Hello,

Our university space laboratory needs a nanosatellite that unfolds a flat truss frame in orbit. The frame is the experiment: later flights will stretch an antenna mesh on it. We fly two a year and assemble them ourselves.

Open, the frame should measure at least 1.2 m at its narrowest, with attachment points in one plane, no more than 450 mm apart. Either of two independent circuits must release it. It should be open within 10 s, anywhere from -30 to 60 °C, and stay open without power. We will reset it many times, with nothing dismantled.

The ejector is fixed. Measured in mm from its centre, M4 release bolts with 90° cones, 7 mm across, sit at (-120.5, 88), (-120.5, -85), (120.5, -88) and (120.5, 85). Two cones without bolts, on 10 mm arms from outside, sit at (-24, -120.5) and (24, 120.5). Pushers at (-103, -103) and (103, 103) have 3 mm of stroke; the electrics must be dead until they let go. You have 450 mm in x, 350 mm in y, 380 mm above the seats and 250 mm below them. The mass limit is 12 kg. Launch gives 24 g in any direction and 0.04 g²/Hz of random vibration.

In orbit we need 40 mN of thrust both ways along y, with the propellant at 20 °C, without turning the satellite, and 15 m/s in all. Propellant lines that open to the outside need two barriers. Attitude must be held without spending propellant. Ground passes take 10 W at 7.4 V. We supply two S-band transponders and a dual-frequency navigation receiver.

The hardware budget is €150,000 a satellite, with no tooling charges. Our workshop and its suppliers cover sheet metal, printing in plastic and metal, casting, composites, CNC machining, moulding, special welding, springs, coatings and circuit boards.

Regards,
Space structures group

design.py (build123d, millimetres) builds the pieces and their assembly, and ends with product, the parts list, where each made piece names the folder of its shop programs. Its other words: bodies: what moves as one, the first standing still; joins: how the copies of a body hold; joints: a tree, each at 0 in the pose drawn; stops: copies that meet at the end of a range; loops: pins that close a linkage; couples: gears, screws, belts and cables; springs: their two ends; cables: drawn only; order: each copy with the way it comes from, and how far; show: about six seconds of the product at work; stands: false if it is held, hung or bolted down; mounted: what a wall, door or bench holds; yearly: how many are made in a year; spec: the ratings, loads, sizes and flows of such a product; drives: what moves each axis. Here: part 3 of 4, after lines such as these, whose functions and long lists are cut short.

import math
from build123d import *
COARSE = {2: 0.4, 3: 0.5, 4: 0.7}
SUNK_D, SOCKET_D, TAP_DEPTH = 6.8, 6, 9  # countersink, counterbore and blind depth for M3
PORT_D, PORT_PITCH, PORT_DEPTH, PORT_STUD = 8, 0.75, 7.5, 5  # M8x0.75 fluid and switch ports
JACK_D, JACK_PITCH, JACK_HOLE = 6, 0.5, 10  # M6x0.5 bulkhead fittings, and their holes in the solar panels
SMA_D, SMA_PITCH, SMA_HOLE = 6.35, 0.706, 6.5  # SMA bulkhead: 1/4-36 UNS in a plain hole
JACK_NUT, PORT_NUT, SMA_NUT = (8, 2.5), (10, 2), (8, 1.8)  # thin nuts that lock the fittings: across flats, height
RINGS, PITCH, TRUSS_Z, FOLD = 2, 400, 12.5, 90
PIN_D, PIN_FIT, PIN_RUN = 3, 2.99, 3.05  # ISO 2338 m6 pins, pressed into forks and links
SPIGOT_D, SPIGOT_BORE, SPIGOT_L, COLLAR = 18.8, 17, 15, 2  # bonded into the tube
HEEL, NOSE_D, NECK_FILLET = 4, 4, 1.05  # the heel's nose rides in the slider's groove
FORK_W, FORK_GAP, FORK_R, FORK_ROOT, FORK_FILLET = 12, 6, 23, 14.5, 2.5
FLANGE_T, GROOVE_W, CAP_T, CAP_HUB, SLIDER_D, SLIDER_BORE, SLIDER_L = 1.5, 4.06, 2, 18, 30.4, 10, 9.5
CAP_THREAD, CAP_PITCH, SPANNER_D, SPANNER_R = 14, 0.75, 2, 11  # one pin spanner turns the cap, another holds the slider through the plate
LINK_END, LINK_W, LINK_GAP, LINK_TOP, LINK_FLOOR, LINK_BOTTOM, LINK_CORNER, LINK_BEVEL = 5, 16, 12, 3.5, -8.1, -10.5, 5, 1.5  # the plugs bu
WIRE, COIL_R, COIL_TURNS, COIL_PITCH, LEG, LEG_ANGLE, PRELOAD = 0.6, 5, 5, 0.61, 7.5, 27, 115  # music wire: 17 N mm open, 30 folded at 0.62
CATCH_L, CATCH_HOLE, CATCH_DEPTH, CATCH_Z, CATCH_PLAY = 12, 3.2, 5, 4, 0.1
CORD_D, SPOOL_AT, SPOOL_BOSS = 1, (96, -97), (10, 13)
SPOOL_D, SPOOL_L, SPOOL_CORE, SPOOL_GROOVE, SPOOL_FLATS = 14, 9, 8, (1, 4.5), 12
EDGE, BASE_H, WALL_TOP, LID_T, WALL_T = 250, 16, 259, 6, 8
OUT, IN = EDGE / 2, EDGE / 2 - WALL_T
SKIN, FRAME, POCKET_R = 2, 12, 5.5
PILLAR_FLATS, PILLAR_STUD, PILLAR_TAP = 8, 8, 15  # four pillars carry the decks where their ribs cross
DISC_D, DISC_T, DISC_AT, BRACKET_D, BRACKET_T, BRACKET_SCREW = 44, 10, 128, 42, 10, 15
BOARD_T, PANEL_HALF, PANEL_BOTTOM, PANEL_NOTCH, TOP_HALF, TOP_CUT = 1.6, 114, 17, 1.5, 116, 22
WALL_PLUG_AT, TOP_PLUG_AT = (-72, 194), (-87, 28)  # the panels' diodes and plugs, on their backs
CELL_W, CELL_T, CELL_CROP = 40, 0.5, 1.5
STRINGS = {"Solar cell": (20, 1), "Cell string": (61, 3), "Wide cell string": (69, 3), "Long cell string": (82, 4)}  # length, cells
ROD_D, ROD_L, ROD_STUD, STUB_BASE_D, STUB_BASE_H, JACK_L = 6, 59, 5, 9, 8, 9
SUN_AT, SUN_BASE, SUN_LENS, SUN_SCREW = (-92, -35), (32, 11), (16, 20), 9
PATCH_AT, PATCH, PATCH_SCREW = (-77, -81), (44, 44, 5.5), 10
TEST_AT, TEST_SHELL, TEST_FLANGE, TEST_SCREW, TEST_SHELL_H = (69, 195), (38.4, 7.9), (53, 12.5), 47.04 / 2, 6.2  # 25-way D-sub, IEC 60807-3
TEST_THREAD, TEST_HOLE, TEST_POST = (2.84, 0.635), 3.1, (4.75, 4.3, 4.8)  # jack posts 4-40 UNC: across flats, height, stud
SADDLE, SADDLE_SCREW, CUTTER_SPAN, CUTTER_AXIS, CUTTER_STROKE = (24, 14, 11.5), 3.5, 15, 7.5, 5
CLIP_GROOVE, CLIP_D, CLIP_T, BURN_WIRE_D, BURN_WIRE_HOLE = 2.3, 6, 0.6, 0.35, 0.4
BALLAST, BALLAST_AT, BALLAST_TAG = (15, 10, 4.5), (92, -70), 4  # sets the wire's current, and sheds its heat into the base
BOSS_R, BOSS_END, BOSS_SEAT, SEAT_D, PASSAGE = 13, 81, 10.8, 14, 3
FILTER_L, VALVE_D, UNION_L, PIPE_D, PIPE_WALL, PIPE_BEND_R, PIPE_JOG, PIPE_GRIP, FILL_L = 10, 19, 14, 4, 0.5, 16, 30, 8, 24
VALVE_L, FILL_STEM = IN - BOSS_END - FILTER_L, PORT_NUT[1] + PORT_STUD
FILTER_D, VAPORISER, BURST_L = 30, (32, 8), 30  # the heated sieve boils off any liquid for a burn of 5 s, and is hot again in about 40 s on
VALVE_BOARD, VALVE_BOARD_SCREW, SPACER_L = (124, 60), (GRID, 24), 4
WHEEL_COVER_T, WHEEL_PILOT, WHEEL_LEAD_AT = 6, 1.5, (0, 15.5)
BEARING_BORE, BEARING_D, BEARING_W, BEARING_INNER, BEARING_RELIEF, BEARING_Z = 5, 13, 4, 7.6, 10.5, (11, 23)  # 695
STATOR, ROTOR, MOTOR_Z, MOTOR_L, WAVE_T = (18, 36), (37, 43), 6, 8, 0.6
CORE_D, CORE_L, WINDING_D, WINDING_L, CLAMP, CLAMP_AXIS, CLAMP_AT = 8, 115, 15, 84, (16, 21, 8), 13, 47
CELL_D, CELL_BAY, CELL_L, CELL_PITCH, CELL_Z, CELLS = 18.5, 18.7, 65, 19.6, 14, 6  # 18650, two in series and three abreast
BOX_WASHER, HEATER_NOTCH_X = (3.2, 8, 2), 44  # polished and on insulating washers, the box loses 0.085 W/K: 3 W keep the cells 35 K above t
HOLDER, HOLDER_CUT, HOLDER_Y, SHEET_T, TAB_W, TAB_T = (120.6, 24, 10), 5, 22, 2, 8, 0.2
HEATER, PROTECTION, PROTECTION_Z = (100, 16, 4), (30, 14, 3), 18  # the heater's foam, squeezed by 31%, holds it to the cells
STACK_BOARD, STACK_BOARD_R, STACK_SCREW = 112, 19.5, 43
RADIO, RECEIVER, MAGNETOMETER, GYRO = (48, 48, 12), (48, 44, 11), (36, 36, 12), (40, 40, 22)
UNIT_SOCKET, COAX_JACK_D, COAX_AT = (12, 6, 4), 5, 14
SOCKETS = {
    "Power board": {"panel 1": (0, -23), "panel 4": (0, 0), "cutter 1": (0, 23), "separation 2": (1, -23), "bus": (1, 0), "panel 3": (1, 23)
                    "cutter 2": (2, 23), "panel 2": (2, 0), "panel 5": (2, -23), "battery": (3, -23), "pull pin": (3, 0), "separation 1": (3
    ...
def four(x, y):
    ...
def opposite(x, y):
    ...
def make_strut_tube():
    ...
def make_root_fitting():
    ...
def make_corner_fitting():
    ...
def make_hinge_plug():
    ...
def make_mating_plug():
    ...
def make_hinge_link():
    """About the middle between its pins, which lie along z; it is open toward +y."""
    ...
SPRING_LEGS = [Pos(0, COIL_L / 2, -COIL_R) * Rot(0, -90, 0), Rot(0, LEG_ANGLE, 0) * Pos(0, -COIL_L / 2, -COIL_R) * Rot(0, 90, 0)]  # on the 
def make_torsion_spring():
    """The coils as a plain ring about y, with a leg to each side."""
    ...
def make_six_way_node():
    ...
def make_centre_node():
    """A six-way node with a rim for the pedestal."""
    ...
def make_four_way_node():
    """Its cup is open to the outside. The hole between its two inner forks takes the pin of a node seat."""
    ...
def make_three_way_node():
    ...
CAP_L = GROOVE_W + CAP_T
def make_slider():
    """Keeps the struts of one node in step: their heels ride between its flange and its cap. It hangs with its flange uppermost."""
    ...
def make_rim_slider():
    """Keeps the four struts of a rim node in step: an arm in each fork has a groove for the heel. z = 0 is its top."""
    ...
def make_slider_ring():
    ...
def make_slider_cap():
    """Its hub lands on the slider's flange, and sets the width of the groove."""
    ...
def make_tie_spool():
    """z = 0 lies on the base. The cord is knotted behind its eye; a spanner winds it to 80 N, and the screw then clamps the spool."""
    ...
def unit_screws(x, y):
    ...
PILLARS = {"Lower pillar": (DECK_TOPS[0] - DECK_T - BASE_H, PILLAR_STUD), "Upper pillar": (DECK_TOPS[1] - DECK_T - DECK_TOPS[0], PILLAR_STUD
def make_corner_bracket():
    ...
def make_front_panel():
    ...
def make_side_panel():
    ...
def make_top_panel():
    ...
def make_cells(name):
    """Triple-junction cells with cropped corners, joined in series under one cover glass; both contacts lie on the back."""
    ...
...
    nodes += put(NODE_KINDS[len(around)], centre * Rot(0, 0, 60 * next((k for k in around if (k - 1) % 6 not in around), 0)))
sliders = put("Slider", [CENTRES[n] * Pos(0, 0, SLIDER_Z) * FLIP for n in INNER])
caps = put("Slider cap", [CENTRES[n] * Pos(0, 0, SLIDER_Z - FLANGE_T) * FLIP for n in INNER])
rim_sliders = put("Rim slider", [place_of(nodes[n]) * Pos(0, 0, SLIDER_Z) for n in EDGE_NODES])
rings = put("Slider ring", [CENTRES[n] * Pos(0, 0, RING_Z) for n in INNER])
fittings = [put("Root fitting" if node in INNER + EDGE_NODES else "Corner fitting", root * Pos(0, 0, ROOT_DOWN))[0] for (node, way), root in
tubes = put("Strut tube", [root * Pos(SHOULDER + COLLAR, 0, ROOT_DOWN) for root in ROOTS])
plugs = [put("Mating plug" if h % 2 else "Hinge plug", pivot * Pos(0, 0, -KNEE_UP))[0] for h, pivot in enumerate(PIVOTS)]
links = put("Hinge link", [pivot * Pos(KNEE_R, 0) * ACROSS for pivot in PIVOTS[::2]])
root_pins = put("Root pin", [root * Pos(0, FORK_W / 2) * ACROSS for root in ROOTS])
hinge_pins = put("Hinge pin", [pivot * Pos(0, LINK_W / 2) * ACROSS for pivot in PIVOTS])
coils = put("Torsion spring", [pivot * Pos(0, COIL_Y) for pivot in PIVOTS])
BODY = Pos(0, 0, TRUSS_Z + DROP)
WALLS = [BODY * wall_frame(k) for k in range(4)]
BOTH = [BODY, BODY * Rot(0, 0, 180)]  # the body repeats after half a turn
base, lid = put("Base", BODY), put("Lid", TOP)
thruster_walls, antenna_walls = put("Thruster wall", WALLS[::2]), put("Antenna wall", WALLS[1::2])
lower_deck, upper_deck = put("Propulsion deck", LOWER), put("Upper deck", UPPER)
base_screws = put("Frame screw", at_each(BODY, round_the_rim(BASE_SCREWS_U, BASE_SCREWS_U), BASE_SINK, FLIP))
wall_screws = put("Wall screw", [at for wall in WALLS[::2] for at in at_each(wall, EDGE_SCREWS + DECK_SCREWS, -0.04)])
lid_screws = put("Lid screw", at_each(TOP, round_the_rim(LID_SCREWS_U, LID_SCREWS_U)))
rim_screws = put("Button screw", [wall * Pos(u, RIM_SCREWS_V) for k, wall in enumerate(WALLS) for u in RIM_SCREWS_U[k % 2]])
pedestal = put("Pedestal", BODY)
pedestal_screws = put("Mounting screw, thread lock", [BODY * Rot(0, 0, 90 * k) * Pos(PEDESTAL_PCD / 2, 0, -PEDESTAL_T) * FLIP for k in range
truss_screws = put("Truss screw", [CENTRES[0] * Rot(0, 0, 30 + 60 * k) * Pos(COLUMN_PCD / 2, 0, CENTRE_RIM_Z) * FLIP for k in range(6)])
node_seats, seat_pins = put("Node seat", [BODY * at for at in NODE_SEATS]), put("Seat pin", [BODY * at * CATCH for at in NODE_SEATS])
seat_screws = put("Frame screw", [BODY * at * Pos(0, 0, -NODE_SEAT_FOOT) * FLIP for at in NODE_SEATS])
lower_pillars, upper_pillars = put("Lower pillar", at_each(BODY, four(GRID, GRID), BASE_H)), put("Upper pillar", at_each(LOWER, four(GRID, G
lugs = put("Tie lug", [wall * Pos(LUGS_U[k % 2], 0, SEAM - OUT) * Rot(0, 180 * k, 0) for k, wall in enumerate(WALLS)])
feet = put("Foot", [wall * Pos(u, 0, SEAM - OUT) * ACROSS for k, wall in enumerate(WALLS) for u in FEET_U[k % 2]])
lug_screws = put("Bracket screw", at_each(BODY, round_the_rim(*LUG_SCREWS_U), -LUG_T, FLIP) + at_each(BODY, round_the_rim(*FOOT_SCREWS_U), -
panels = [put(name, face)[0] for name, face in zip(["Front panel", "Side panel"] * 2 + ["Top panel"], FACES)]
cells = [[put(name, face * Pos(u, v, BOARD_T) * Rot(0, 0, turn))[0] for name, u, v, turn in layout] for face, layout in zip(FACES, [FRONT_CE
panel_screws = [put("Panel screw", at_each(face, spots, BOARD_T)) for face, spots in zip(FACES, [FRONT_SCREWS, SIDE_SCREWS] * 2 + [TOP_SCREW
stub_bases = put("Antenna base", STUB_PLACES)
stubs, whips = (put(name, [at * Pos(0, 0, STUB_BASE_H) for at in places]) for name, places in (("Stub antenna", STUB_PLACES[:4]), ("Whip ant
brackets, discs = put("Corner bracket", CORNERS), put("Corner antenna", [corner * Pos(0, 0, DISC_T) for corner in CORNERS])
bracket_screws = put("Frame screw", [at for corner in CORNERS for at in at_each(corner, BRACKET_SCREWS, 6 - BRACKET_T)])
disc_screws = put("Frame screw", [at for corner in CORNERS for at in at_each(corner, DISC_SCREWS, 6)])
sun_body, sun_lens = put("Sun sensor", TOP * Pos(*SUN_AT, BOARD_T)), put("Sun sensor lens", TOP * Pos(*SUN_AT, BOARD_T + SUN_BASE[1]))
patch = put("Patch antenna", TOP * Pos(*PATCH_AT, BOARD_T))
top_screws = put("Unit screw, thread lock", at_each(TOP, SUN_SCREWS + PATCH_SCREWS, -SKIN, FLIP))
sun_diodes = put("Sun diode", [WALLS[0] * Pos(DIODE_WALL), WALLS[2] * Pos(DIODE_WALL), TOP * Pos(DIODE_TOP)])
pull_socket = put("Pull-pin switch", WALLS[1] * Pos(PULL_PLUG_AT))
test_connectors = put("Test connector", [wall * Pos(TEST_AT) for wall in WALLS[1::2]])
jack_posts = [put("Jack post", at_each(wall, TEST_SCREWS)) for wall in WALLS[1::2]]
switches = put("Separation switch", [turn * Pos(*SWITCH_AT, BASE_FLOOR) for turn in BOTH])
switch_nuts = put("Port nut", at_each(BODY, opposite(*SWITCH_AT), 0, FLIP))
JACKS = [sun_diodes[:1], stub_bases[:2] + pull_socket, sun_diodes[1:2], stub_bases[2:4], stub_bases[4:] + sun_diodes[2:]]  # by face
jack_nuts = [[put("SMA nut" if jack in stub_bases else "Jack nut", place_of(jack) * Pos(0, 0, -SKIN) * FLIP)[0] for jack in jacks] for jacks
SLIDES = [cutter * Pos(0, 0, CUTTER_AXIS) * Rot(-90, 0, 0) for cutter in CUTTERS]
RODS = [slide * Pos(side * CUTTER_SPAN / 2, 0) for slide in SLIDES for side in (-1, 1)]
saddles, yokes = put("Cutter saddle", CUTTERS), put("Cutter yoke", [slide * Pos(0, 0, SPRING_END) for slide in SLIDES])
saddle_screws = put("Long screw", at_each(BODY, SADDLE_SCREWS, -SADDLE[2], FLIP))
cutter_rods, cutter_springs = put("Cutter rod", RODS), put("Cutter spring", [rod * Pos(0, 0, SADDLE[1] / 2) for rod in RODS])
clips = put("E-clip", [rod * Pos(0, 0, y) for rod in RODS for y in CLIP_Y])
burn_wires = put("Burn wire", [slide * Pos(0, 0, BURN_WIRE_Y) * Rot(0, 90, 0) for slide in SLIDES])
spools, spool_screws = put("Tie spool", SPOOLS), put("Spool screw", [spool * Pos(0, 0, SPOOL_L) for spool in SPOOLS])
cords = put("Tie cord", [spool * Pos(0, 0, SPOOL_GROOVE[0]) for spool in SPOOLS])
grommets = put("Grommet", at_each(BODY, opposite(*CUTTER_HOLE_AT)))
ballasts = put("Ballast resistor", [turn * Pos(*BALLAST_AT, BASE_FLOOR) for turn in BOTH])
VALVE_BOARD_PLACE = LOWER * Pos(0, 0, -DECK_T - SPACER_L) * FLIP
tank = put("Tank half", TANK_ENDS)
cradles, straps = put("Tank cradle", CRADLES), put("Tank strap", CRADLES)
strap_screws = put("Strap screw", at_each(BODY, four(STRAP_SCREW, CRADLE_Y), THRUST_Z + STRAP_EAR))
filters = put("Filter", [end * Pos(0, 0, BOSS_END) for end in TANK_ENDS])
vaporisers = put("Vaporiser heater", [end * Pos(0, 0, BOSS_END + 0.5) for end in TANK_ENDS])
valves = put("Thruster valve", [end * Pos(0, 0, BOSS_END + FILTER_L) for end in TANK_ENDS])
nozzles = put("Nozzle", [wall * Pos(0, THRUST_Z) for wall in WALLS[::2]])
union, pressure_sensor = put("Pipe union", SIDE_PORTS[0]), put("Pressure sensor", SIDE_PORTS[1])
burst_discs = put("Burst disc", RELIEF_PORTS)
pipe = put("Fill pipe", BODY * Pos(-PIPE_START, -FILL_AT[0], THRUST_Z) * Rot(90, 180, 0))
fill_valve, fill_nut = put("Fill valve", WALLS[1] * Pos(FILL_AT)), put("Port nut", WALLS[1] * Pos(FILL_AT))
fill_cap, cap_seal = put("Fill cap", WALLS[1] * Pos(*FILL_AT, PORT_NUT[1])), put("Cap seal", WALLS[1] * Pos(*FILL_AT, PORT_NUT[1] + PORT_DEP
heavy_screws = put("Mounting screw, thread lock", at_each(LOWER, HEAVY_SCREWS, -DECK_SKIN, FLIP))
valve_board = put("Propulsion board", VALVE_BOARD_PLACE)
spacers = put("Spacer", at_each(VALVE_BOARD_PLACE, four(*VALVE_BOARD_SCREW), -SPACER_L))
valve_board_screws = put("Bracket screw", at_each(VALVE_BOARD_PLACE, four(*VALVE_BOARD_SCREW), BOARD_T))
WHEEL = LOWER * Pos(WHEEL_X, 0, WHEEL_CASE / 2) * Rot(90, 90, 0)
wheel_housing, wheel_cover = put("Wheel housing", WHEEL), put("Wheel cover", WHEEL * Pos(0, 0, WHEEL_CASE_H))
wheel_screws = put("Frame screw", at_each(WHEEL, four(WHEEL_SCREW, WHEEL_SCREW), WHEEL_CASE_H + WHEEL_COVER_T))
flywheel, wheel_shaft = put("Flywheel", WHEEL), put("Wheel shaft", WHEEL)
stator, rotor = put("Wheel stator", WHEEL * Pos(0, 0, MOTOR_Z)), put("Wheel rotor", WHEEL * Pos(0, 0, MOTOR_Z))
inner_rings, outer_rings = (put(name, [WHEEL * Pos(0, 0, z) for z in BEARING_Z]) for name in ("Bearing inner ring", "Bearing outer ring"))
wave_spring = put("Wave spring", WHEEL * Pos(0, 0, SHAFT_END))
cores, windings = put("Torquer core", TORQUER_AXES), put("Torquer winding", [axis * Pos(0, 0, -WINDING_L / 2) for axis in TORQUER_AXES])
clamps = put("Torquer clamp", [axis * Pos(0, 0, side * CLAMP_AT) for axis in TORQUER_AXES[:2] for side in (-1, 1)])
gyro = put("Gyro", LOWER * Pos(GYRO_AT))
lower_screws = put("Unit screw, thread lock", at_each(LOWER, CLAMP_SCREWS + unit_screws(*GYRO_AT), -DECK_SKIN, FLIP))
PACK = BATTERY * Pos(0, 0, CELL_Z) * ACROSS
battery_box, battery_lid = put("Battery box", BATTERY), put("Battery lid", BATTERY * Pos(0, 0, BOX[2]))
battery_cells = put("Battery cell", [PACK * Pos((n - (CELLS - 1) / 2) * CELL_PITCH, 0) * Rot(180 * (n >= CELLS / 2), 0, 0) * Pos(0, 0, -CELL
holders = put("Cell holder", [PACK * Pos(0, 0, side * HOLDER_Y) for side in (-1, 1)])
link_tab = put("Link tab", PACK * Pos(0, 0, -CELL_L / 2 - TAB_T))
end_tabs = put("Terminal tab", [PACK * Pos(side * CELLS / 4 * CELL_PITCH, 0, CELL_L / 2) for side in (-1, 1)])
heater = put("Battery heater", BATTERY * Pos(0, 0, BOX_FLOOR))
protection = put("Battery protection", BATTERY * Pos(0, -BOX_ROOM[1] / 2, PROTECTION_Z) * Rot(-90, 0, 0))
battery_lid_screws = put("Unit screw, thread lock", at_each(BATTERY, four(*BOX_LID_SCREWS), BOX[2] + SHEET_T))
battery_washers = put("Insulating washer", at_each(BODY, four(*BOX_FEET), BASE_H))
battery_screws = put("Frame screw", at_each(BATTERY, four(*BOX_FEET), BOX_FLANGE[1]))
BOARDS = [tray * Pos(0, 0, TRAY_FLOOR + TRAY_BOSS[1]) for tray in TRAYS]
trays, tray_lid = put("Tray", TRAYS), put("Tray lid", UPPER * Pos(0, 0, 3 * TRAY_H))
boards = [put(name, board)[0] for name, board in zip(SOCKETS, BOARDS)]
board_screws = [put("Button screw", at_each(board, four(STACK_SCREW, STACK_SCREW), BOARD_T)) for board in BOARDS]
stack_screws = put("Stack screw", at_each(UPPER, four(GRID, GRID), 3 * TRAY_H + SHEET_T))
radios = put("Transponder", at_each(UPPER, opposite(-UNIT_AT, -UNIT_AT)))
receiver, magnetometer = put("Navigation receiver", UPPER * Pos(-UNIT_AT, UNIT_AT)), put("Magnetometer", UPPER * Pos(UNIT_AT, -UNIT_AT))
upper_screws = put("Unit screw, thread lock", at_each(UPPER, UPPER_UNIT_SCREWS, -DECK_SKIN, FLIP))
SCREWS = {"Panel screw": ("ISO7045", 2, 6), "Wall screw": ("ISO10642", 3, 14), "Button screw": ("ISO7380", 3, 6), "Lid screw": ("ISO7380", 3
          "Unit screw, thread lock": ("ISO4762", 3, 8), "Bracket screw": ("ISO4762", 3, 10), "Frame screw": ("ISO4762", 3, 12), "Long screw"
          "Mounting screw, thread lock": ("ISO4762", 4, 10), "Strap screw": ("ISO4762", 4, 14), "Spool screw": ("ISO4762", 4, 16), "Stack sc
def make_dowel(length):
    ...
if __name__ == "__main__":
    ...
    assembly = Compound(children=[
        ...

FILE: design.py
        *copies("Tie spool", make_tie_spool()),  # Tie spool
        *copies("Tie cord", make_ring(SPOOL_CORE, SPOOL_CORE + 2 * CORD_D, 3 * CORD_D)),  # Tie cord
        *copies("Centre node", make_centre_node()),  # Centre node
        *copies("Six-way node", make_six_way_node()),  # Six-way node
        *copies("Four-way node", make_four_way_node()),  # Four-way node
        *copies("Three-way node", make_three_way_node()),  # Three-way node
        *copies("Slider", make_slider()),  # Slider
        *copies("Slider cap", make_slider_cap()),  # Slider cap
        *copies("Rim slider", make_rim_slider()),  # Rim slider
        *copies("Slider ring", make_slider_ring()),  # Slider ring
        *copies("Root fitting", make_root_fitting()),  # Root fitting
        *copies("Corner fitting", make_corner_fitting()),  # Corner fitting
        *copies("Strut tube", make_strut_tube()),  # Strut tube
        *copies("Hinge plug", make_hinge_plug()),  # Hinge plug
        *copies("Mating plug", make_mating_plug()),  # Mating plug
        *copies("Hinge link", make_hinge_link()),  # Hinge link
        *copies("Root pin", make_dowel(FORK_W)),  # Root pin
        *copies("Hinge pin", make_dowel(LINK_W)),  # Hinge pin
        *copies("Torsion spring", make_torsion_spring()),  # Torsion spring
        *copies("Front panel", make_front_panel()),  # Front panel
        *copies("Side panel", make_side_panel()),  # Side panel
        *copies("Top panel", make_top_panel()),  # Top panel
        *copies("Solar cell", make_cells("Solar cell")),  # Solar cell
        *copies("Cell string", make_cells("Cell string")),  # Cell string
        *copies("Wide cell string", make_cells("Wide cell string")),  # Wide cell string
        *copies("Long cell string", make_cells("Long cell string")),  # Long cell string
        *copies("Antenna base", make_antenna_base()),  # Antenna base
        *copies("Stub antenna", make_stub_antenna()),  # Stub antenna
        *copies("Whip antenna", make_whip_antenna()),  # Whip antenna
        *copies("Corner bracket", make_corner_bracket()),  # Corner bracket
        *copies("Corner antenna", make_corner_antenna()),  # Corner antenna
        *copies("Patch antenna", make_patch_antenna()),  # Patch antenna
        *copies("Sun sensor", make_sun_sensor_body()),  # Sun sensor
        *copies("Sun sensor lens", make_sun_sensor_lens()),  # Sun sensor lens
        *copies("Sun diode", make_sun_diode()),  # Sun diode
        *copies("Pull-pin switch", make_pull_socket()),  # Pull-pin switch
        *copies("Test connector", make_test_connector()),  # Test connector
        *copies("Jack post", make_jack_post()),  # Jack post
        *copies("Separation switch", make_separation_switch()),  # Separation switch
        *copies("Cutter saddle", make_cutter_saddle()),  # Cutter saddle
        *copies("Cutter yoke", make_cutter_yoke()),  # Cutter yoke
        *copies("Cutter rod", make_cutter_rod()),  # Cutter rod
        *copies("Cutter spring", make_cutter_spring()),  # Cutter spring
        *copies("E-clip", make_e_clip()),  # E-clip
        *copies("Burn wire", make_burn_wire()),  # Burn wire
        *copies("Grommet", make_grommet()),  # Grommet
        *copies("Jack nut", make_nut(JACK_D, *JACK_NUT)),  # Jack nut
        *copies("SMA nut", make_nut(SMA_D, *SMA_NUT)),  # SMA nut
        *copies("Port nut", make_nut(PORT_D, *PORT_NUT)),  # Port nut
        *copies("Ballast resistor", make_slab(*BALLAST)),  # Ballast resistor
        *copies("Tank half", make_tank_half()),  # Tank half
        *copies("Tank cradle", make_tank_cradle()),  # Tank cradle
        *copies("Tank strap", make_tank_strap()),  # Tank strap
        *copies("Filter", make_inline(FILTER_D, FILTER_L, PORT_D, PORT_STUD + 1.5)),  # Filter
        *copies("Vaporiser heater", make_ring(FILTER_D + 0.1, *VAPORISER)),  # Vaporiser heater
        *copies("Thruster valve", make_inline(VALVE_D, VALVE_L, PORT_D, PORT_STUD + 1.5)),  # Thruster valve
        *copies("Nozzle", make_nozzle()),  # Nozzle
        *copies("Pipe union", make_inline(SEAT_D - 1, UNION_L, PIPE_D, PIPE_GRIP)),  # Pipe union
        *copies("Pressure sensor", make_inline(SEAT_D - 1, FILL_L, PIPE_D, 1, passage=0)),  # Pressure sensor
        *copies("Burst disc", make_inline(SEAT_D - 1, BURST_L, PIPE_D, BURST_L / 2, passage=0)),  # Burst disc
        *copies("Fill pipe", make_fill_pipe()),  # Fill pipe
        *copies("Fill valve", make_fill_valve()),  # Fill valve
        *copies("Fill cap", make_fill_cap()),  # Fill cap
        *copies("Cap seal", make_cap_seal()),  # Cap seal
        *copies("Propulsion board", make_propulsion_board()),  # Propulsion board
        *copies("Spacer", make_ring(3.2, SOCKET_D, SPACER_L)),  # Spacer
        *copies("Wheel housing", make_wheel_housing()),  # Wheel housing
        *copies("Wheel cover", make_wheel_cover()),  # Wheel cover
        *copies("Flywheel", make_flywheel()),  # Flywheel
        *copies("Wheel shaft", make_wheel_shaft()),  # Wheel shaft
        *copies("Wheel stator", make_ring(*STATOR, MOTOR_L)),  # Wheel stator
        *copies("Wheel rotor", make_ring(*ROTOR, MOTOR_L)),  # Wheel rotor
        *copies("Bearing inner ring", make_ring(BEARING_BORE, BEARING_INNER, BEARING_W)),  # Bearing inner ring
        *copies("Bearing outer ring", make_ring(BEARING_INNER + 0.1, BEARING_D, BEARING_W)),  # Bearing outer ring
        *copies("Wave spring", make_ring(BEARING_RELIEF, BEARING_D - 0.2, WAVE_T)),  # Wave spring
        *copies("Torquer core", make_torquer_core()),  # Torquer core
        *copies("Torquer winding", make_ring(CORE_D + 0.1, WINDING_D, WINDING_L)),  # Torquer winding
        *copies("Torquer clamp", make_torquer_clamp()),  # Torquer clamp
        *copies("Gyro", make_unit(GYRO)),  # Gyro
        *copies("Battery box", make_battery_box()),  # Battery box
        *copies("Battery lid", make_battery_lid()),  # Battery lid
        *copies("Insulating washer", make_ring(*BOX_WASHER)),  # Insulating washer

        *copies("Battery cell", make_battery_cell()),  # Battery cell
        *copies("Cell holder", make_cell_holder()),  # Cell holder
        *copies("Link tab", make_slab((CELLS - 1) * CELL_PITCH + TAB_W, TAB_W, TAB_T)),  # Link tab
        *copies("Terminal tab", make_slab((CELLS / 2 - 1) * CELL_PITCH + TAB_W, TAB_W, TAB_T)),  # Terminal tab
        *copies("Battery heater", make_slab(*HEATER)),  # Battery heater
        *copies("Battery protection", make_slab(*PROTECTION)),  # Battery protection
        *copies("Tray", make_tray()),  # Tray
        *copies("Tray lid", make_tray_lid()),  # Tray lid
        *copies("Power board", make_stack_board()),  # Power board
        *copies("Computer board", make_stack_board()),  # Computer board
        *copies("Attitude board", make_stack_board()),  # Attitude board
        *copies("Transponder", make_unit(RADIO, 4)),  # Transponder
        *copies("Navigation receiver", make_unit(RECEIVER, 2)),  # Navigation receiver
        *copies("Magnetometer", make_unit(MAGNETOMETER)),  # Magnetometer
        *copies("Panel screw", make_screw(*SCREWS["Panel screw"])),  # Panel screw
        *copies("Wall screw", make_screw(*SCREWS["Wall screw"])),  # Wall screw
        *copies("Button screw", make_screw(*SCREWS["Button screw"])),  # Button screw
        *copies("Lid screw", make_screw(*SCREWS["Lid screw"])),  # Lid screw
        *copies("Unit screw, thread lock", make_screw(*SCREWS["Unit screw, thread lock"])),  # Unit screw, thread lock
        *copies("Bracket screw", make_screw(*SCREWS["Bracket screw"])),  # Bracket screw
        *copies("Frame screw", make_screw(*SCREWS["Frame screw"])),  # Frame screw
        *copies("Long screw", make_screw(*SCREWS["Long screw"])),  # Long screw
        *copies("Mounting screw, thread lock", make_screw(*SCREWS["Mounting screw, thread lock"])),  # Mounting screw, thread lock
        *copies("Strap screw", make_screw(*SCREWS["Strap screw"])),  # Strap screw
        *copies("Spool screw", make_screw(*SCREWS["Spool screw"])),  # Spool screw
        *copies("Stack screw", make_screw(*SCREWS["Stack screw"])),  # Stack screw
        *copies("Truss screw", make_screw(*SCREWS["Truss screw"])),  # Truss screw
    ])


# ---------------------------------------------------------------- Pieces

def made(name, material, finish, **more):
    return {name: {"folder": name.lower().replace(" ", "_").replace("-", "_"), "material": material, "finish": finish, **more}}


def bought(name, sold_as, material, finish, grams, *threads):
    return {name: {"bought": sold_as, "material": material, "finish": finish, "grams": grams, **({"threads": list(threads)} if threads else {})}}


def thread(male, d, pitch, z0, z1, x=0, y=0):
    return {"male": male, "d": d, "pitch": pitch, "from": [x, y, z0], "to": [x, y, z1]}


def tapped(spots, depth):
    return [thread(False, 3, COARSE[3], 0, depth, x, y) for x, y in spots]


def port(length):
    return thread(False, PORT_D, PORT_PITCH, length, length - PORT_STUD - 1.5)


AL6, AL7, STAINLESS, SPRING_WIRE = "aluminium 6061-T6", "aluminium 7075-T6", "stainless steel 303", "stainless spring steel 301"
WHITE, BRIGHT, DARK, CELL_GLASS = "#dcdce4 paint", "aluminium", "#48484c anodised", "#2e2d33 plastic"
JACK, STUD = thread(True, JACK_D, JACK_PITCH, 0, -JACK_L), thread(True, PORT_D, PORT_PITCH, 0, -PORT_STUD)
UNIT_HOLES = tapped(unit_screws(0, 0), TAP_DEPTH - 1)
MOTOR = "frameless brushless outrunner motor 43 x 8, 7.4 V, 6 mN m, with Hall sensors"
SUN_SENSOR = "panoramic sun sensor 3.3 V, 360 x 80 degrees"

PIECES = {
    **{k: v for name in ("Base", "Thruster wall", "Antenna wall", "Lid", "Tie lug", "Foot", "Corner bracket") for k, v in made(name, AL6, WHITE).items()},
    **{k: v for name in ("Propulsion deck", "Upper deck", "Pedestal", "Tank cradle", "Tank strap", "Wheel housing", "Wheel cover", "Torquer clamp", "Battery box", "Tray", "Tie spool") for k, v in made(name, AL6, BRIGHT).items()},
    **{k: v for name in ("Centre node", *NODE_KINDS.values()) for k, v in made(name, AL7, "#c8c8d0 anodised").items()},
    **{k: v for name in ("Root fitting", "Corner fitting", "Hinge plug", "Mating plug", "Hinge link", "Rim slider") for k, v in made(name, AL7, DARK).items()},
    **{k: v for name in ("Front panel", "Side panel", "Top panel") for k, v in made(name, "FR4", "white plastic").items()},
    **{k: v for name in SOCKETS for k, v in made(name, "FR4", "green plastic").items()},
    **made("Slider", AL7, BRIGHT, threads=[thread(True, CAP_THREAD, CAP_PITCH, SLIDER_L, FLANGE_T)]),
    **made("Slider cap", AL7, BRIGHT, threads=[thread(False, CAP_THREAD, CAP_PITCH, 0, CAP_L)]),
    **made("Slider ring", SPRING_WIRE, "stainless steel", flexible=True),
    **made("Node seat", AL7, DARK),
    **{k: v for name, (length, stud) in PILLARS.items()
       for k, v in made(name, AL7, BRIGHT, threads=[thread(True, 4, COARSE[4], 0, -stud), thread(False, 4, COARSE[4], length, length - PILLAR_TAP)]).items()},
    **made("Torsion spring", "spring steel", "nickel"),
    **{k: v for name in ("Stub antenna", "Whip antenna") for k, v in made(name, "brass C360", "silver", threads=[thread(True, 3, COARSE[3], 0, -ROD_STUD)]).items()},
    **made("Cutter saddle", "G10 laminate", "black plastic"),
    **made("Cutter yoke", "phenolic laminate", "black plastic"),
    **made("Cutter rod", STAINLESS, "stainless steel"),
    **made("Cutter spring", "stainless steel 304", "stainless steel"),
    **made("Tank half", "titanium grade 2", "titanium"),
    **made("Fill pipe", "stainless steel 316", "stainless steel"),
    **made("Nozzle", "stainless steel 316", "stainless steel", threads=[thread(True, PORT_D, PORT_PITCH, -WALL_T, -WALL_T - PORT_STUD)]),
    **made("Fill cap", "stainless steel 316", "stainless steel", threads=[thread(False, PORT_D, PORT_PITCH, 0, PORT_DEPTH)]),
    **made("Flywheel", STAINLESS, "stainless steel"),
    **made("Wheel shaft", STAINLESS, "stainless steel"),
    **made("Torquer core", "stainless steel 430", "stainless steel"),
    **made("Battery lid", "aluminium 5052-H32", BRIGHT),
    **made("Tray lid", "aluminium 5052-H32", BRIGHT),
    **made("Cell holder", "phenolic laminate", "brown plastic"),
    **bought("Strut tube", "carbon-epoxy tube 20 x 0.5, cut to length", "carbon fibre", "#555557 plastic", 7),
    **bought("Seat pin", f"hardened stainless dowel pin ISO 8734 C1, {PIN_D} m6 x {CATCH_L}", "stainless steel 420", "stainless steel", 0.7),
    **bought("Tie cord", "braided Vectran cord 1 mm, 1 kN, cut to length", "fabric", "yellow plastic", 0.1),
    **{k: v for name, (length, count) in STRINGS.items() for k, v in bought(name, f"GaAs solar cells with cover glass, {count} in series, {length} x {CELL_W}, {2.4 * count:g} V 0.13 A", "glass", CELL_GLASS, round(length / 18, 1)).items()},
    **bought("Antenna base", "SMA bulkhead feed-through 1/4-36 UNS with PTFE cone", "brass", "white plastic", 4, thread(True, SMA_D, SMA_PITCH, 0, -JACK_L), thread(False, 3, COARSE[3], STUB_BASE_H, 1)),
    **bought("Corner antenna", "dual-frequency navigation patch antenna, 44 mm", "ceramic", "#b9b9b7 paint", 40),
    **bought("Patch antenna", "S-band patch antenna 44 x 44", "ceramic", "white paint", 22, *tapped(opposite(PATCH_SCREW, 0), PATCH[2] - 0.5)),
    **bought("Sun sensor", SUN_SENSOR, "aluminium", "#e6e0dc paint", 24, *tapped(opposite(SUN_SCREW, 0), 6)),
    **bought("Sun sensor lens", SUN_SENSOR, "glass", "#54484c plastic", 10),
    **bought("Sun diode", "photodiode sun sensor in an M6 housing", "aluminium", BRIGHT, 1.5, JACK),
    **bought("Pull-pin switch", "two-pole pull-before-flight switch 30 V 5 A in an M6 housing", "stainless steel", "stainless steel", 4, JACK),
    **bought("Test connector", "D-sub socket, 25 ways, with 4-40 clinch nuts", "PPS", "#4fe060 plastic", 9, *[thread(False, *TEST_THREAD, -SKIN, -SKIN - 3, side * TEST_SCREW) for side in (-1, 1)]),
    **bought("Jack post", "D-sub jack post 4-40 UNC", "stainless steel", "stainless steel", 0.6, thread(True, *TEST_THREAD, 0, -TEST_POST[2])),
    **bought("Separation switch", "two-pole plunger switch 30 V 5 A in an M8 housing", "stainless steel", "stainless steel", 12, STUD),
    **bought("Burn wire", f"nichrome wire {BURN_WIRE_D}, cut to length", "nichrome", "steel", 0.02),
    **bought("Ballast resistor", "thick-film power resistor 0.82 ohm 15 W", "ceramic", "black plastic", 2),
    **bought("Filter", "in-line sintered sieve filter 10 um, 30 across, M8x0.75, with EPDM sealing ring", "stainless steel 316", "stainless steel", 44, STUD, port(FILTER_L)),
    **bought("Vaporiser heater", "polyimide band heater 7.4 V 10 W with thermistor and thermal fuse", "polyimide", "orange plastic", 2),
    **bought("Burst disc", "double burst disc, two of 36 bar in series with a pressure sensor 3.3 V, 40 bar between them, M8x0.75, with EPDM sealing ring", "stainless steel 316", "stainless steel", 32, STUD),
    **bought("Cap seal", "sealing disc 7 x 3", "rubber EPDM", "black rubber", 0.1),
    **bought("Thruster valve", "solenoid valve for ammonia with two seats in series, each with its own coil, normally closed, orifice 0.22, 7.4 V 5 W, 40 bar, with EPDM sealing rings", "stainless steel 316", "stainless steel", 55, STUD, port(VALVE_L)),
    **bought("Pipe union", "ball-nose union M8x0.75 for 4 mm pipe, with EPDM sealing ring", "stainless steel 316", "stainless steel", 14, STUD),
    **bought("Pressure sensor", "pressure sensor 3.3 V, 40 bar, M8x0.75, with EPDM sealing ring", "stainless steel 316", "stainless steel", 25, STUD),
    **bought("Fill valve", "bulkhead fill and drain valve for 4 mm pipe, 40 bar", "stainless steel 316", "stainless steel", 28, thread(True, PORT_D, PORT_PITCH, FILL_STEM, -SKIN)),
    **bought("Jack nut", "thin nut M6x0.5", "stainless steel", "stainless steel", 0.5, thread(False, JACK_D, JACK_PITCH, 0, JACK_NUT[1])),
    **bought("SMA nut", "SMA bulkhead nut 1/4-36 UNS", "brass", "gold", 0.4, thread(False, SMA_D, SMA_PITCH, 0, SMA_NUT[1])),
    **bought("Insulating washer", "glass-epoxy washer 8 x 3.2 x 2", "FR4", "green plastic", 0.2),
    **bought("Port nut", "thin nut M8x0.75", "stainless steel", "stainless steel", 0.6, thread(False, PORT_D, PORT_PITCH, 0, PORT_NUT[1])),
    **bought("Grommet", "grommet for a 10 mm hole in 3 mm, bore 6.4", "silicone", "black rubber", 0.5),
    **bought("Spacer", "spacer 6 x 3.2 x 4", "aluminium", BRIGHT, 0.2),
    **bought("Wheel stator", MOTOR, "steel", "copper", 38),
    **bought("Wheel rotor", MOTOR, "steel", "steel", 22),
    **bought("Wave spring", "wave spring washer for a 13 mm bearing bore, 8 N", "spring steel", "steel", 0.1),
    **bought("Torquer winding", "self-bonded copper coil 15 x 84, 40 ohm, 7.4 V", "copper", "copper", 70),
    **bought("Gyro", "three-axis MEMS gyro 3.3 V", "aluminium", "gold", 55, *UNIT_HOLES),
    **bought("Transponder", "S-band transponder 5 V 2.2 W", "aluminium", "gold", 56, *UNIT_HOLES),
    **bought("Navigation receiver", "dual-frequency navigation receiver 5 V 1.3 W", "aluminium", BRIGHT, 50, *UNIT_HOLES),
    **bought("Magnetometer", "three-axis magnetometer 3.3 V", "aluminium", "black paint", 25, *UNIT_HOLES),
    **bought("Link tab", "nickel-plated steel strip 8 x 0.2, cut to length", "steel DC01", "nickel", 1.5),
    **bought("Terminal tab", "nickel-plated steel strip 8 x 0.2, cut to length", "steel DC01", "nickel", 0.7),
    **bought("Battery heater", "polyimide film heater 7.4 V 3 W with thermostat and thermal fuse, on 4 mm of silicone foam", "foam", "orange plastic", 3),
    **bought("Battery protection", "protection and balancing module with thermistor for a 7.4 V 7.8 Ah lithium-ion battery", "FR4", "green plastic", 4),
    **bought("Battery cell", "lithium-ion cell 18650, 3.7 V 2.6 Ah", "steel DC01", "blue plastic", 46),
    "Bearing inner ring": {"bought": "BEARING 695"},
    "Bearing outer ring": {"bought": "BEARING 695"},
    "E-clip": {"bought": f"DIN6799 {CLIP_GROOVE}"},
    "Root pin": {"bought": f"ISO2338 {PIN_D}x{FORK_W}", "finish": "stainless steel"},
    "Hinge pin": {"bought": f"ISO2338 {PIN_D}x{LINK_W}", "finish": "stainless steel"},
    **{name: {"bought": f"{standard} M{d}x{length}", "finish": "stainless steel"} for name, (standard, d, length) in SCREWS.items()},
}

# ---------------------------------------------------------------- Motion
# Silicone damping grease of 1000 Pa s in the bores of all pivots takes the springs' 2.7 J: the truss opens in 1.4 s, and arrives with 0.015 J.

node_bodies = ["body"] + [f"node {n + 1}" for n in range(1, len(nodes))]
bodies = {name: [node] for name, node in zip(node_bodies, nodes)}
joints, loops, couples, stops, springs, joins = [], [], [], [], [], []
reached = {0}  # each node hangs on the first strut that reaches it; the others close loops


def hinge(name, on, moves, frame, way):
    joints.append({"name": name, "type": "hinge", "on": on, "moves": moves, "at": point(frame, 0, 0, 0), "axis": heading(frame, 0, way, 0), "range": [0, FOLD]})


def couple(follows, drive, *between):
    couples.append({"follows": follows, "drive": drive, "ratio": 1, "between": between})


for n in INNER:
    bodies[f"slider {n + 1}"] = [sliders[n], caps[n]]
    bodies[node_bodies[n]].append(rings[n])
bodies |= {f"slider {n + 1}": [slider] for n, slider in zip(EDGE_NODES, rim_sliders)}

for s, (a, b, k) in enumerate(STRUTS):
    near, far = 2 * s, 2 * s + 1
    inner, link, outer, root_joint, knee, mate = (f"{name} {s + 1}" for name in ("inner half", "link", "outer half", "root", "middle hinge", "mating hinge"))
    bodies[link] = [links[s], hinge_pins[near], hinge_pins[far]]
    for half, h, node in ((inner, near, a), (outer, far, b)):
        bodies[half] = [fittings[h], tubes[h], plugs[h], coils[h]]
        bodies[node_bodies[node]].append(root_pins[h])
        joins += [[fittings[h], tubes[h], "glue"], [plugs[h], tubes[h], "glue"], [root_pins[h], nodes[node], "press"], [hinge_pins[h], links[s], "press"]]
        on_plug, on_link = (point(place_of(coils[h]) * leg, 0, 0, LEG) for leg in SPRING_LEGS)
        springs.append({"copy": coils[h], "from": [half, on_plug], "to": [link, on_link]})
        if node in INNER + EDGE_NODES:
            loops.append({"type": "slot", "between": [f"slider {node + 1}", half], "at": point(ROOTS[h], -HEEL, 0, -HEEL), "axis": heading(ROOTS[h], 0, 1, 0), "along": heading(ROOTS[h], 1, 0, 0)})
    hinge(root_joint, node_bodies[a], inner, ROOTS[near], 1)
    hinge(knee, inner, link, PIVOTS[near], -1)
    hinge(mate, link, outer, PIVOTS[far], 1)
    couple(mate, knee, plugs[far], plugs[near])
    if b in reached:
        loops.append({"between": [outer, node_bodies[b]], "at": point(ROOTS[far], 0, 0, 0), "axis": heading(ROOTS[far], 0, 1, 0)})
        continue
    reached.add(b)
    hinge(f"outer root {s + 1}", outer, node_bodies[b], ROOTS[far], -1)
    # No teeth give this ratio: the sliders and the closed triangles do, once the springs have taken the hinges over their dead centres
    if b in INNER:
        couple(root_joint, knee, fittings[near], links[s])
    elif b in EDGE_NODES:
        couple(knee, root_joint, links[s], fittings[near])
    else:
        couple(f"outer root {s + 1}", root_joint, nodes[b], fittings[near])

joints += [{"name": f"slide {n + 1}", "type": "slide", "on": node_bodies[n], "moves": f"slider {n + 1}", "at": point(CENTRES[n], 0, 0, 0), "axis": [0, 0, 1], "range": [0, 2 * HEEL]} for n in INNER + EDGE_NODES]
stops += [{"joint": "middle hinge 1", "at": 0, "between": [plugs[0], links[0]]}, {"joint": "middle hinge 1", "at": FOLD, "between": plugs[:2]}, {"joint": "root 1", "at": 0, "between": [fittings[0], nodes[0]]}]
joins += [[pin, seat, "press"] for pin, seat in zip(seat_pins, node_seats)]

bodies["wheel"] = flywheel + wheel_shaft + rotor + inner_rings
joints.append({"name": "wheel", "type": "hinge", "on": "body", "moves": "wheel", "at": point(WHEEL, 0, 0, WEB_Z), "axis": heading(WHEEL, 0, 0, 1)})

for n, slide in enumerate(SLIDES):
    name, mine = f"cutter {n + 1}", slice(2 * n, 2 * n + 2)
    bodies[name] = [yokes[n], burn_wires[n], *cutter_rods[mine], *clips[4 * n:4 * n + 4]]
    joints.append({"name": name, "type": "slide", "on": "body", "moves": name, "at": point(slide, 0, 0, 0), "axis": heading(slide, 0, 0, -1), "range": [0, CUTTER_STROKE]})
    stops += [{"joint": name, "at": 0, "between": [clips[4 * n], saddles[n]]}, {"joint": name, "at": CUTTER_STROKE, "between": [cutter_rods[2 * n], saddles[n]]}]
    springs += [{"copy": spring, "from": ["body", point(rod, 0, 0, SADDLE[1] / 2)], "to": [name, point(rod, 0, 0, SPRING_END)]} for spring, rod in zip(cutter_springs[mine], RODS[mine])]
    joins += [[burn_wires[n], rod, "crimp"] for rod in cutter_rods[mine]]

joins += [[cord, spool, "linked"] for cord, spool in zip(cords, spools)]
joins += [[ballast, *base, "glue"] for ballast in ballasts] + [[band, sieve, "glue"] for band, sieve in zip(vaporisers, filters)]  # heat-conducting epoxy
joins += [[cell, panel, "glue"] for panel, strings in zip(panels, cells) for cell in strings]  # silver-filled epoxy from each back contact to its land, and space-grade silicone between
joins += [[*cap_seal, *fill_cap, "glue"]] + [[washer, *base, "glue"] for washer in battery_washers]  # a dab keeps them captive
joins += [[*tank, "weld"], [*pipe, *union, "crimp"], [*pipe, *fill_valve, "crimp"]]  # electron-beam seam; the crimps are swaged ferrules
joins += [[half, strap, "clamp"] for half, strap in zip(tank, straps)]
joins += [[*stator, *wheel_housing, "glue"], [*rotor, *flywheel, "glue"], [*flywheel, *wheel_shaft, "glue"], [outer_rings[0], *wheel_housing, "glue"], [outer_rings[1], *wheel_cover, "glue"]]
joins += [[ring, *wheel_shaft, "press"] for ring in inner_rings]
joins += [[winding, core, "glue"] for winding, core in zip(windings, cores)] + [[clamp, cores[n // 2], "glue"] for n, clamp in enumerate(clamps)] + [[cores[2], *lower_deck, "glue"]]
joins += [[cell, holder, "glue"] for cell in battery_cells for holder in holders] + [[part, *battery_box, "glue"] for part in holders + heater + protection]
joins += [[cell, tab, "weld"] for n, cell in enumerate(battery_cells) for tab in (*link_tab, end_tabs[n >= CELLS / 2])]  # spot welds

# ---------------------------------------------------------------- Order of assembly

ABOVE, BELOW = [0, 0, 1], [0, 0, -1]


def step(names, way, travel):
    return {"put": names, "from": way, "travel": travel}


def axial(names, travel, way=(0, 0, 1)):
    """A step for each direction in which these copies' own axes point."""
    lots = {}
    for name in names:
        lots.setdefault(tuple(round(c, 4) + 0.0 for c in heading(place_of(name), *way)), []).append(name)
    return [step(lot, list(axis), travel) for axis, lot in lots.items()]


def group(name, first, *steps):
    return {"group": name, "steps": [{"put": first}, *steps]}


def strut_steps(k):
    """All struts of one direction: bonded in the length jig, meshed, pinned in their links, then laid into their nodes."""
    mine = [s for s, strut in enumerate(STRUTS) if strut[2] == k]
    out, side = heading(ROOTS[2 * mine[0]], 1, 0, 0), heading(ROOTS[2 * mine[0]], 0, 1, 0)
    back, other_side = [-c for c in out], [-c for c in side]
    each, near, far = (lambda names: [names[s] for s in mine]), (lambda names: each(names[::2])), (lambda names: each(names[1::2]))
    bond = SPIGOT_L + 1
    return [group(f"outer halves {k}", far(tubes), step(far(fittings), out, bond), step(far(plugs), back, bond), step(far(coils), other_side, 10)),
            group(f"struts {k}", near(tubes), step(near(fittings), back, bond), step(near(plugs), out, bond), step(near(coils), side, 10), step([f"@outer halves {k}"], out, 10),
                  step(each(links), BELOW, 20), step(near(hinge_pins) + far(hinge_pins), side, LINK_W + 2)),
            step([f"@struts {k}"], BELOW, 30)]


def root_pin_step(k):
    """The pins of the struts of one direction are brought up beside their forks, and pressed in with pliers."""
    mine = [h for h in range(len(ROOTS)) if STRUTS[h // 2][2] == k]
    return {"put": [root_pins[h] for h in mine], "path": [[(FORK_W + 0.5) * c for c in heading(ROOTS[mine[0]], 0, 1, 0)], [0, 0, -20]]}


def cutter_group(n):
    mine, rear = slice(2 * n, 2 * n + 2), heading(SLIDES[n], 0, 0, 1)
    return group(f"cutter {n + 1}", [saddles[n]], step(cutter_springs[mine], rear, 5), step(cutter_rods[mine], rear, 35), step([yokes[n]], rear, 12),
                 step(clips[4 * n:4 * n + 4], BELOW, 8), *axial([burn_wires[n]], 22))


def panel_group(n):
    return group(f"panel {n + 1}", [panels[n]], *axial(cells[n], 5))


def jack_steps(face):
    return [*axial(JACKS[face], 20), *axial(jack_nuts[face], 15)]


def wall_steps(k, name):
    """A wall is set against the base's ledge, and screwed fast before the next comes."""
    out, decks = heading(WALLS[k], 0, 0, 1), [screw for screw in wall_screws if abs(place_of(screw).position.X) < IN]
    outermost = lambda screws: [screw for screw in screws if place_of(screw).position.dot(Vector(out)) > IN]
    return [step([f"@{name}"], out, 20), *axial(outermost(base_screws) + outermost([screw for screw in wall_screws if (screw in decks) != k % 2]), 25)]


WHEEL_OUT, WHEEL_BACK = heading(WHEEL, 0, 0, 1), heading(WHEEL, 0, 0, -1)
order = [
    group("tank", tank[:1], *axial(tank[1:], 10)),
    group("wheel rotor", flywheel, step(rotor, WHEEL_BACK, 12), step(wheel_shaft, WHEEL_BACK, 25), step([inner_rings[0], outer_rings[0]], WHEEL_BACK, 12), step([inner_rings[1], outer_rings[1]], WHEEL_OUT, 6)),
    group("wheel", wheel_housing, step(stator, WHEEL_OUT, 22), step(["@wheel rotor"], WHEEL_OUT, 25), step(wave_spring, WHEEL_OUT, 5), step(wheel_cover, WHEEL_OUT, 10), *axial(wheel_screws, 15)),
    *[group(f"torquer {n + 1}", [cores[n]], *axial([windings[n]], CORE_L), *axial(clamps[2 * n:2 * n + 1], 20, (0, 0, -1)), *axial(clamps[2 * n + 1:2 * n + 2], 20)) for n in range(3)],
    group("propulsion deck", lower_deck, step(cradles, ABOVE, 10), step(["@wheel"], ABOVE, 10), *axial(heavy_screws, 15), step(["@tank"], ABOVE, 60), step(straps, ABOVE, 60), *axial(strap_screws, 20),
          *axial(filters + union + pressure_sensor + burst_discs, 8), *axial(vaporisers, 12), *axial(valves, 8), *axial(pipe, 10, (1, 0, 0)), *axial(fill_valve, 10),
          *[step([f"@torquer {n + 1}"], ABOVE, 10) for n in range(3)], step(gyro, ABOVE, 10), *axial(lower_screws, 12), step(spacers, BELOW, 8), step(valve_board, BELOW, 8), *axial(valve_board_screws, 14)),
    group("upper deck", upper_deck, step(radios + receiver + magnetometer, ABOVE, 10), *axial(upper_screws, 12)),
    *[group(f"tray {n + 1}", [trays[n]], step([boards[n]], ABOVE, 20), *axial(board_screws[n], 20)) for n in range(3)],
    group("cell pack", holders, step(battery_cells, heading(PACK, 0, 0, 1), 70), *axial(link_tab, 5, (0, 0, -1)), *axial(end_tabs, 5)),
    group("battery", battery_box, step(heater + protection, ABOVE, 30), step(["@cell pack"], ABOVE, 30), step(battery_lid, ABOVE, 10), *axial(battery_lid_screws, 12)),
    *map(cutter_group, range(2)), *map(panel_group, range(5)),
    group("sun sensor", sun_body + sun_lens),
    group("lid", lid, step(["@panel 5"], ABOVE, 10), *axial(panel_screws[4], 10), step(["@sun sensor"], ABOVE, 15), step(patch, ABOVE, 15), *axial(top_screws, 12), *jack_steps(4)),
    *[group(f"thruster wall {n + 1}", [thruster_walls[n]], *jack_steps(2 * n)) for n in range(2)],
    *[group(f"antenna wall {n + 1}", [antenna_walls[n]], *axial([test_connectors[n]], 16, (0, 0, -1)), *axial(jack_posts[n], 8), *jack_steps(2 * n + 1)) for n in range(2)],
    group("fill cap", fill_cap, *axial(cap_seal, 10, (0, 0, -1))),
    *[group(f"spool {n + 1}", [spools[n]], {"put": [cords[n]], "in_place": "wound"}) for n in range(2)],
    group("body", base, step(switches + ballasts + grommets + battery_washers, ABOVE, 30), step(switch_nuts, BELOW, 12), step(["@battery"], ABOVE, 10), *axial(battery_screws, 35),
          step(lower_pillars, ABOVE, 12), step(["@propulsion deck"], ABOVE, 20), step(upper_pillars, ABOVE, 20), step(["@upper deck"], ABOVE, 15),
          *[step([f"@tray {n + 1}"], ABOVE, 10) for n in range(3)], step(tray_lid, ABOVE, 10), *axial(stack_screws, 85),  # the leads are plugged in before the walls go on
          *wall_steps(0, "thruster wall 1"), *wall_steps(2, "thruster wall 2"), *wall_steps(1, "antenna wall 1"), *wall_steps(3, "antenna wall 2"), *axial(rim_screws, 15),
          *[move for n in range(4) for move in (step([f"@panel {n + 1}"], heading(WALLS[n], 0, 0, 1), 15), *axial(panel_screws[n], 10))],
          step(brackets, ABOVE, 30), *axial(bracket_screws, 30), step(discs, ABOVE, 20), *axial(disc_screws, 20),
          step(["@lid"], ABOVE, 15), *axial(lid_screws, 15),  # panels, test sockets and antennas are connected through the open top; the lid's own leads have service loops
          *axial(nozzles + fill_nut, 20), *axial(stubs + whips, 10), step(["@fill cap"], heading(WALLS[1], 0, 0, 1), 10),
          step(lugs + feet + pedestal + node_seats, BELOW, 10), *axial(seat_pins, CATCH_L), *[step([f"@{name} {n + 1}"], BELOW, 10) for name in ("cutter", "spool") for n in range(2)],
          *axial(lug_screws + pedestal_screws + saddle_screws + seat_screws + spool_screws, 40)),
    {"put": [node for n, node in enumerate(nodes) if n not in EDGE_NODES]}, {"put": rings, "in_place": "opened"}, step(sliders, BELOW, 20),
    *[move for k in range(6) for move in strut_steps(k)], *axial(rim_sliders, 30, (0, -1, 0)), step([nodes[n] for n in EDGE_NODES], ABOVE, 25), *map(root_pin_step, range(6)), step(caps, BELOW, 20),
    step(["@body"], ABOVE, 25), *axial(truss_screws, 20),
]

# ---------------------------------------------------------------- Harness
# Rails
#   Solar    5 panels, 14.4 V, 1 A each through a blocking diode for each branch -> second poles of pull pin and separation switches
#            -> two LT3652, 8.2 V 1.5 A each, which hold the panels at 12.8 V or more and start by themselves -> bus
#   7.4 V    battery (2 x 3 cells, 7.8 Ah) -> protection -> 5 A fuse -> pull-pin switch -> both separation switches -> bus, 4 A
#   Ground   test socket 1 -> 2 A fuse and diode -> battery, 8.2 V 1.5 A with the pull pin in; a 10k line reads the battery's voltage
#   5 V      AP63205, 1.2 A, off until the power board's controller finds 6.8 V: computer board, transponders and navigation receiver
#   3.3 V    AP63203, 0.3 A: the power board; an MCP1703 on each other board: its controller and sensors
#   3.3 V    a TPS563200 for each cutter, 3 A: burn wire and ballast; the enable is the arming switch
# Loads
#   Wheel motor 0.8 A peak, Hall sensors   attitude board, one DRV8847 bridge for each phase   cable "wheel"
#   Torquers, 0.19 A each                  attitude board, a bridge of a DRV8847 each          cables "torquer 1" to "torquer 3"
#   Valves, 0.7 A, shut without power      propulsion board, an AO3400A for each seat's coil   cables "valve 1", "valve 2"
#   Vaporisers, 1.35 A, one at a time      propulsion board, a CSD17307 and a thermistor each  cables "vaporiser 1", "vaporiser 2"
#   Cutters, 3 A for 5 s, one at a time    power board, a CSD17307 each                        two wires each, "cutter 1", "cutter 2"
#   Battery heater, 0.4 A                  power board, from the bus through a 1 A fuse        cable "heater"
#   Sun diodes                             attitude board, analogue inputs                     cables "diode 1" to "diode 3"
#   Gyro, magnetometer, sun sensor         attitude board, I2C                                 cables of these names
#   Pressure sensor                        propulsion board, analogue input                    cable "pressure"
#   Sensors between the burst discs        propulsion board, analogue inputs                   cables "relief 1", "relief 2"
#   Transponders, receiver                 computer board, UART and a TPS2051 switch each      cables of these names, and coax to the antennas
#   Test sockets                           computer board, UART and SWD; power board           cables "test 1", "test 2", "umbilical"
# Energy: the panels give 9.2 W over an orbit. With one transponder on, the loads take 6.8 W; the battery covers the 10 W of a pass, and the burns.
# Leads are laced and staked with silicone every 50 mm, but for the lid's service loops; those on the cutter rods and cell tabs are spot welded.
# Stop: the pull pin or either separation switch cuts off both battery and panels, and with them wheel, valves, heaters and cutters.

POWER, SIGNAL, COAX, SINGLE, FINE = (2.4, "red plastic"), (2, "white plastic"), (1.8, "brown plastic"), (1.2, "yellow plastic"), (0.8, "black plastic")
BEND = 3.5  # radius, in diameters
BOARD_FRAMES = dict(zip(SOCKETS, [*BOARDS, VALVE_BOARD_PLACE]))


def socket(board, name, aside=0):
    edge, along = SOCKETS[f"{board} board"][name]
    half = (VALVE_BOARD[1 - edge % 2] if board == "Propulsion" else STACK_BOARD) / 2
    return point(BOARD_FRAMES[f"{board} board"] * Rot(0, 0, 90 * edge), along + aside, 1 - half, BOARD_T + 3)


def on(copy, *at):
    return point(place_of(copy), *at)


def unit_socket(copy, size, jack=None):
    return on(copy, *((0, 0) if jack is None else four(COAX_AT, COAX_AT)[jack]), size[2] + UNIT_SOCKET[2])


def jack(copy):
    return on(copy, 0, 0, -JACK_L)


def lead(kind, start, end, way, first="body"):
    """way lists the straight runs: "y-60" runs along y to -60 in the body's frame, a bare "y" to the y of the far end."""
    corners, radius = [Vector(start)], BEND * kind[0]
    for run in way.split():
        axis, corner = "xyz".index(run[0]), list(corners[-1])
        corner[axis] = float(run[1:]) + point(BODY, 0, 0, 0)[axis] if run[1:] else end[axis]
        corners.append(Vector(corner))
    ways = [(b - a).normalized() for a, b in zip(corners, corners[1:])]
    through = [(corners[0], ways[0])]
    for corner, a, b in zip(corners[1:], ways, ways[1:]):
        through += [(corner - a * radius, a), (corner + (b - a) * radius * (1 - math.sqrt(0.5)), (a + b).normalized()), (corner + b * radius, b)]
    through.append((corners[-1], ways[-1]))
    return {"d": kind[0], "finish": kind[1], "through": [["body" if n else first, [round(c, 2) for c in at], [round(c, 4) for c in to]] for n, (at, to) in enumerate(through)]}


def corner_feed(side):
    """Where the coax leaves a corner antenna: on its rim, inside the body."""
    return point(BOTH[side], DISC_D / 2 * math.cos(math.radians(45)) - DISC_AT, DISC_D / 2 * math.sin(math.radians(45)) - DISC_AT, WALL_TOP - 4)


cables = [
    lead(SINGLE, on(end_tabs[0], 0, 0, TAB_T), on(protection[0], -PROTECTION[0] / 2, PROTECTION_Z - CELL_Z, 1), "y x"),
    lead(SINGLE, on(end_tabs[1], 0, 0, TAB_T), on(protection[0], PROTECTION[0] / 2, PROTECTION_Z - CELL_Z, 1), "y x"),
    lead(FINE, on(heater[0], HEATER[0] / 2, 0, 0.5), socket("Power", "heater"), "x57.5 y-35.5 x44 z41 y-45 x102.5 y-30 z y-68 x y"),
    lead(FINE, on(link_tab[0], -2 * CELL_PITCH, 0, 0), on(protection[0], -PROTECTION[0] / 2, 6.5, 1), "y36 z20.5 x-57.5 y x-22 z x"),  # balancing
    lead(POWER, on(protection[0], 0, -4, 0), socket("Power", "battery"), "y-48 x-96 y-20 z208 x-68 y z x"),
    lead(POWER, socket("Power", "bus"), socket("Computer", "bus"), "x68 z x"),
    lead(POWER, socket("Computer", "attitude"), socket("Attitude", "bus"), "y-68 z y"),
    lead(POWER, on(stator[0], *WHEEL_LEAD_AT, 0), socket("Attitude", "wheel"), "x56 z168 x96 y-20 z y x"),
    lead(POWER, socket("Propulsion", "link"), socket("Computer", "propulsion"), "x96 y z x"),
    lead(SIGNAL, on(panels[0], *WALL_PLUG_AT, -2), socket("Power", "panel 1"), "y-112 z212 x z y"),
    lead(SIGNAL, on(panels[1], *WALL_PLUG_AT, -2), socket("Power", "panel 2"), "x-108 z212 x z y"),
    lead(SIGNAL, on(panels[2], *WALL_PLUG_AT, -2), socket("Power", "panel 3"), "y108 z212 y z x"),
    lead(SIGNAL, on(panels[3], *WALL_PLUG_AT, -2), socket("Power", "panel 4"), "x20 z212 x z y"),
    lead(SIGNAL, on(panels[4], *TOP_PLUG_AT, -2), socket("Power", "panel 5"), "z250 x-20 y44 x-87 z204 y64 x z y"),
    lead(POWER, on(pull_socket[0], 0, 0, -JACK_L - 6), socket("Power", "pull pin"), "x-100 y-20 z y x"),
    lead(POWER, on(switches[0], 0, 0, 16), socket("Power", "separation 1"), "z56 x-76 y x-96 z x"),
    lead(POWER, on(switches[1], 0, 0, 16), socket("Power", "separation 2"), "z56 x76 y36 x96 z x72 y x"),
    lead(SINGLE, on(cutter_rods[0], 0, 0, CUTTER_ROD_ENDS[1]), socket("Power", "cutter 1", -1.25), "y-61 x74.5 y-70 z56 x94 y-40 z y-66 x y", "cutter 1"),
    lead(SINGLE, on(cutter_rods[1], 0, 0, CUTTER_ROD_ENDS[1]), on(ballasts[0], -BALLAST_TAG, 0, BALLAST[2]), "y-56 x77.5 y-70 z24 x z", "cutter 1"),
    lead(SINGLE, on(ballasts[0], BALLAST_TAG, 0, BALLAST[2]), socket("Power", "cutter 1", 1.25), "z56 y-38 z y-64 x y"),
    lead(SINGLE, on(cutter_rods[2], 0, 0, CUTTER_ROD_ENDS[1]), socket("Power", "cutter 2", -1.25), "y61 x-74.5 y70 z56 x-94 y40 z y66 x y", "cutter 2"),
    lead(SINGLE, on(cutter_rods[3], 0, 0, CUTTER_ROD_ENDS[1]), on(ballasts[1], -BALLAST_TAG, 0, BALLAST[2]), "y56 x-77.5 y70 z24 x z", "cutter 2"),
    lead(SINGLE, on(ballasts[1], BALLAST_TAG, 0, BALLAST[2]), socket("Power", "cutter 2", 1.25), "z56 y38 z y64 x y"),
    lead(SIGNAL, on(valves[0], 0, VALVE_D / 2, VALVE_L / 2), socket("Propulsion", "valve 1"), "z92 x92 y-40 z x y"),
    lead(SIGNAL, on(valves[1], 0, VALVE_D / 2, VALVE_L / 2), socket("Propulsion", "valve 2"), "z68 y40 x96 z x y"),
    lead(SIGNAL, on(vaporisers[0], 0, VAPORISER[0] / 2, VAPORISER[1] / 2), socket("Propulsion", "vaporiser 1"), "z84 x-94 y-42 z x y"),
    lead(SIGNAL, on(vaporisers[1], -VAPORISER[0] / 2, 0, VAPORISER[1] / 2), socket("Propulsion", "vaporiser 2"), "x-70 y44 x-100 z x y"),
    lead(SIGNAL, on(pressure_sensor[0], 0, 0, FILL_L), socket("Propulsion", "pressure"), "x96 y44 z x y"),
    lead(SIGNAL, on(burst_discs[0], 0, (SEAT_D - 1) / 2, BURST_L / 2), socket("Propulsion", "relief 1"), "z74 y-44 x100 z x y"),
    lead(SIGNAL, on(burst_discs[1], 0, (SEAT_D - 1) / 2, BURST_L / 2), socket("Propulsion", "relief 2"), "z74 x100 y z x"),
    lead(SIGNAL, on(windings[0], -WINDING_D / 2, 0, WINDING_L - 5), socket("Attitude", "torquer 1"), "y40 x92 z y64 x y"),
    lead(SIGNAL, on(windings[1], -WINDING_D / 2, 0, WINDING_L / 2), socket("Attitude", "torquer 2"), "x-60 z100 x-96 y-16 z y x"),
    lead(SIGNAL, on(windings[2], 0, -WINDING_D / 2, WINDING_L - 10), socket("Attitude", "torquer 3"), "y x-100 z x"),
    lead(SIGNAL, unit_socket(gyro[0], GYRO), socket("Attitude", "gyro"), "z164 x100 y z x"),
    lead(SIGNAL, unit_socket(magnetometer[0], MAGNETOMETER), socket("Attitude", "magnetometer"), "z x y"),
    lead(SIGNAL, jack(sun_body[0]), socket("Attitude", "sun"), "z250 x-20 y-52 x-92 z x-64 y x"),
    lead(SIGNAL, jack(sun_diodes[0]), socket("Attitude", "diode 1"), "y-72 z212 x z y"),
    lead(SIGNAL, jack(sun_diodes[1]), socket("Attitude", "diode 2"), "y104 z244 y64 z y"),
    lead(SIGNAL, jack(sun_diodes[2]), socket("Attitude", "diode 3"), "z248 x50 y26 x4 y64 z x y"),
    lead(SIGNAL, unit_socket(radios[0], RADIO), socket("Computer", "radio 1"), "z x y"),
    lead(SIGNAL, unit_socket(radios[1], RADIO), socket("Computer", "radio 2"), "z x y"),
    lead(SIGNAL, unit_socket(receiver[0], RECEIVER), socket("Computer", "receiver"), "z x y"),
    lead(SIGNAL, on(test_connectors[0], 0, 0, -WALL_T), socket("Computer", "test 1"), "x-64 z y x"),
    lead(SIGNAL, on(test_connectors[0], -12, 0, -WALL_T), socket("Power", "umbilical"), "x-70 z222 y-79 x z y"),
    lead(SIGNAL, on(test_connectors[1], 0, 0, -WALL_T), socket("Computer", "test 2"), "x64 z y x"),
    lead(COAX, jack(stub_bases[0]), unit_socket(radios[0], RADIO, 1), "x-100 y28 z204 x-84 y x z"),
    lead(COAX, jack(stub_bases[1]), unit_socket(radios[0], RADIO, 0), "x-100 y-44 z204 x-116 y x z"),
    lead(COAX, jack(stub_bases[2]), unit_socket(radios[1], RADIO, 2), "x100 y-16 z204 x84 y x z"),
    lead(COAX, jack(stub_bases[3]), unit_socket(radios[1], RADIO, 3), "x100 y44 z204 x116 y x z"),
    lead(COAX, jack(stub_bases[4]), unit_socket(radios[0], RADIO, 3), "z248 y-20 x80 y z212 x z"),
    lead(COAX, jack(stub_bases[5]), unit_socket(radios[1], RADIO, 1), "z248 x-30 y72 x-96 z216 x y z"),
    lead(COAX, jack(patch[0]), unit_socket(radios[0], RADIO, 2), "z248 x-10 y-67 x-77 z208 x-92 y x z"),
    lead(COAX, corner_feed(0), unit_socket(receiver[0], RECEIVER, 0), "x y z"),
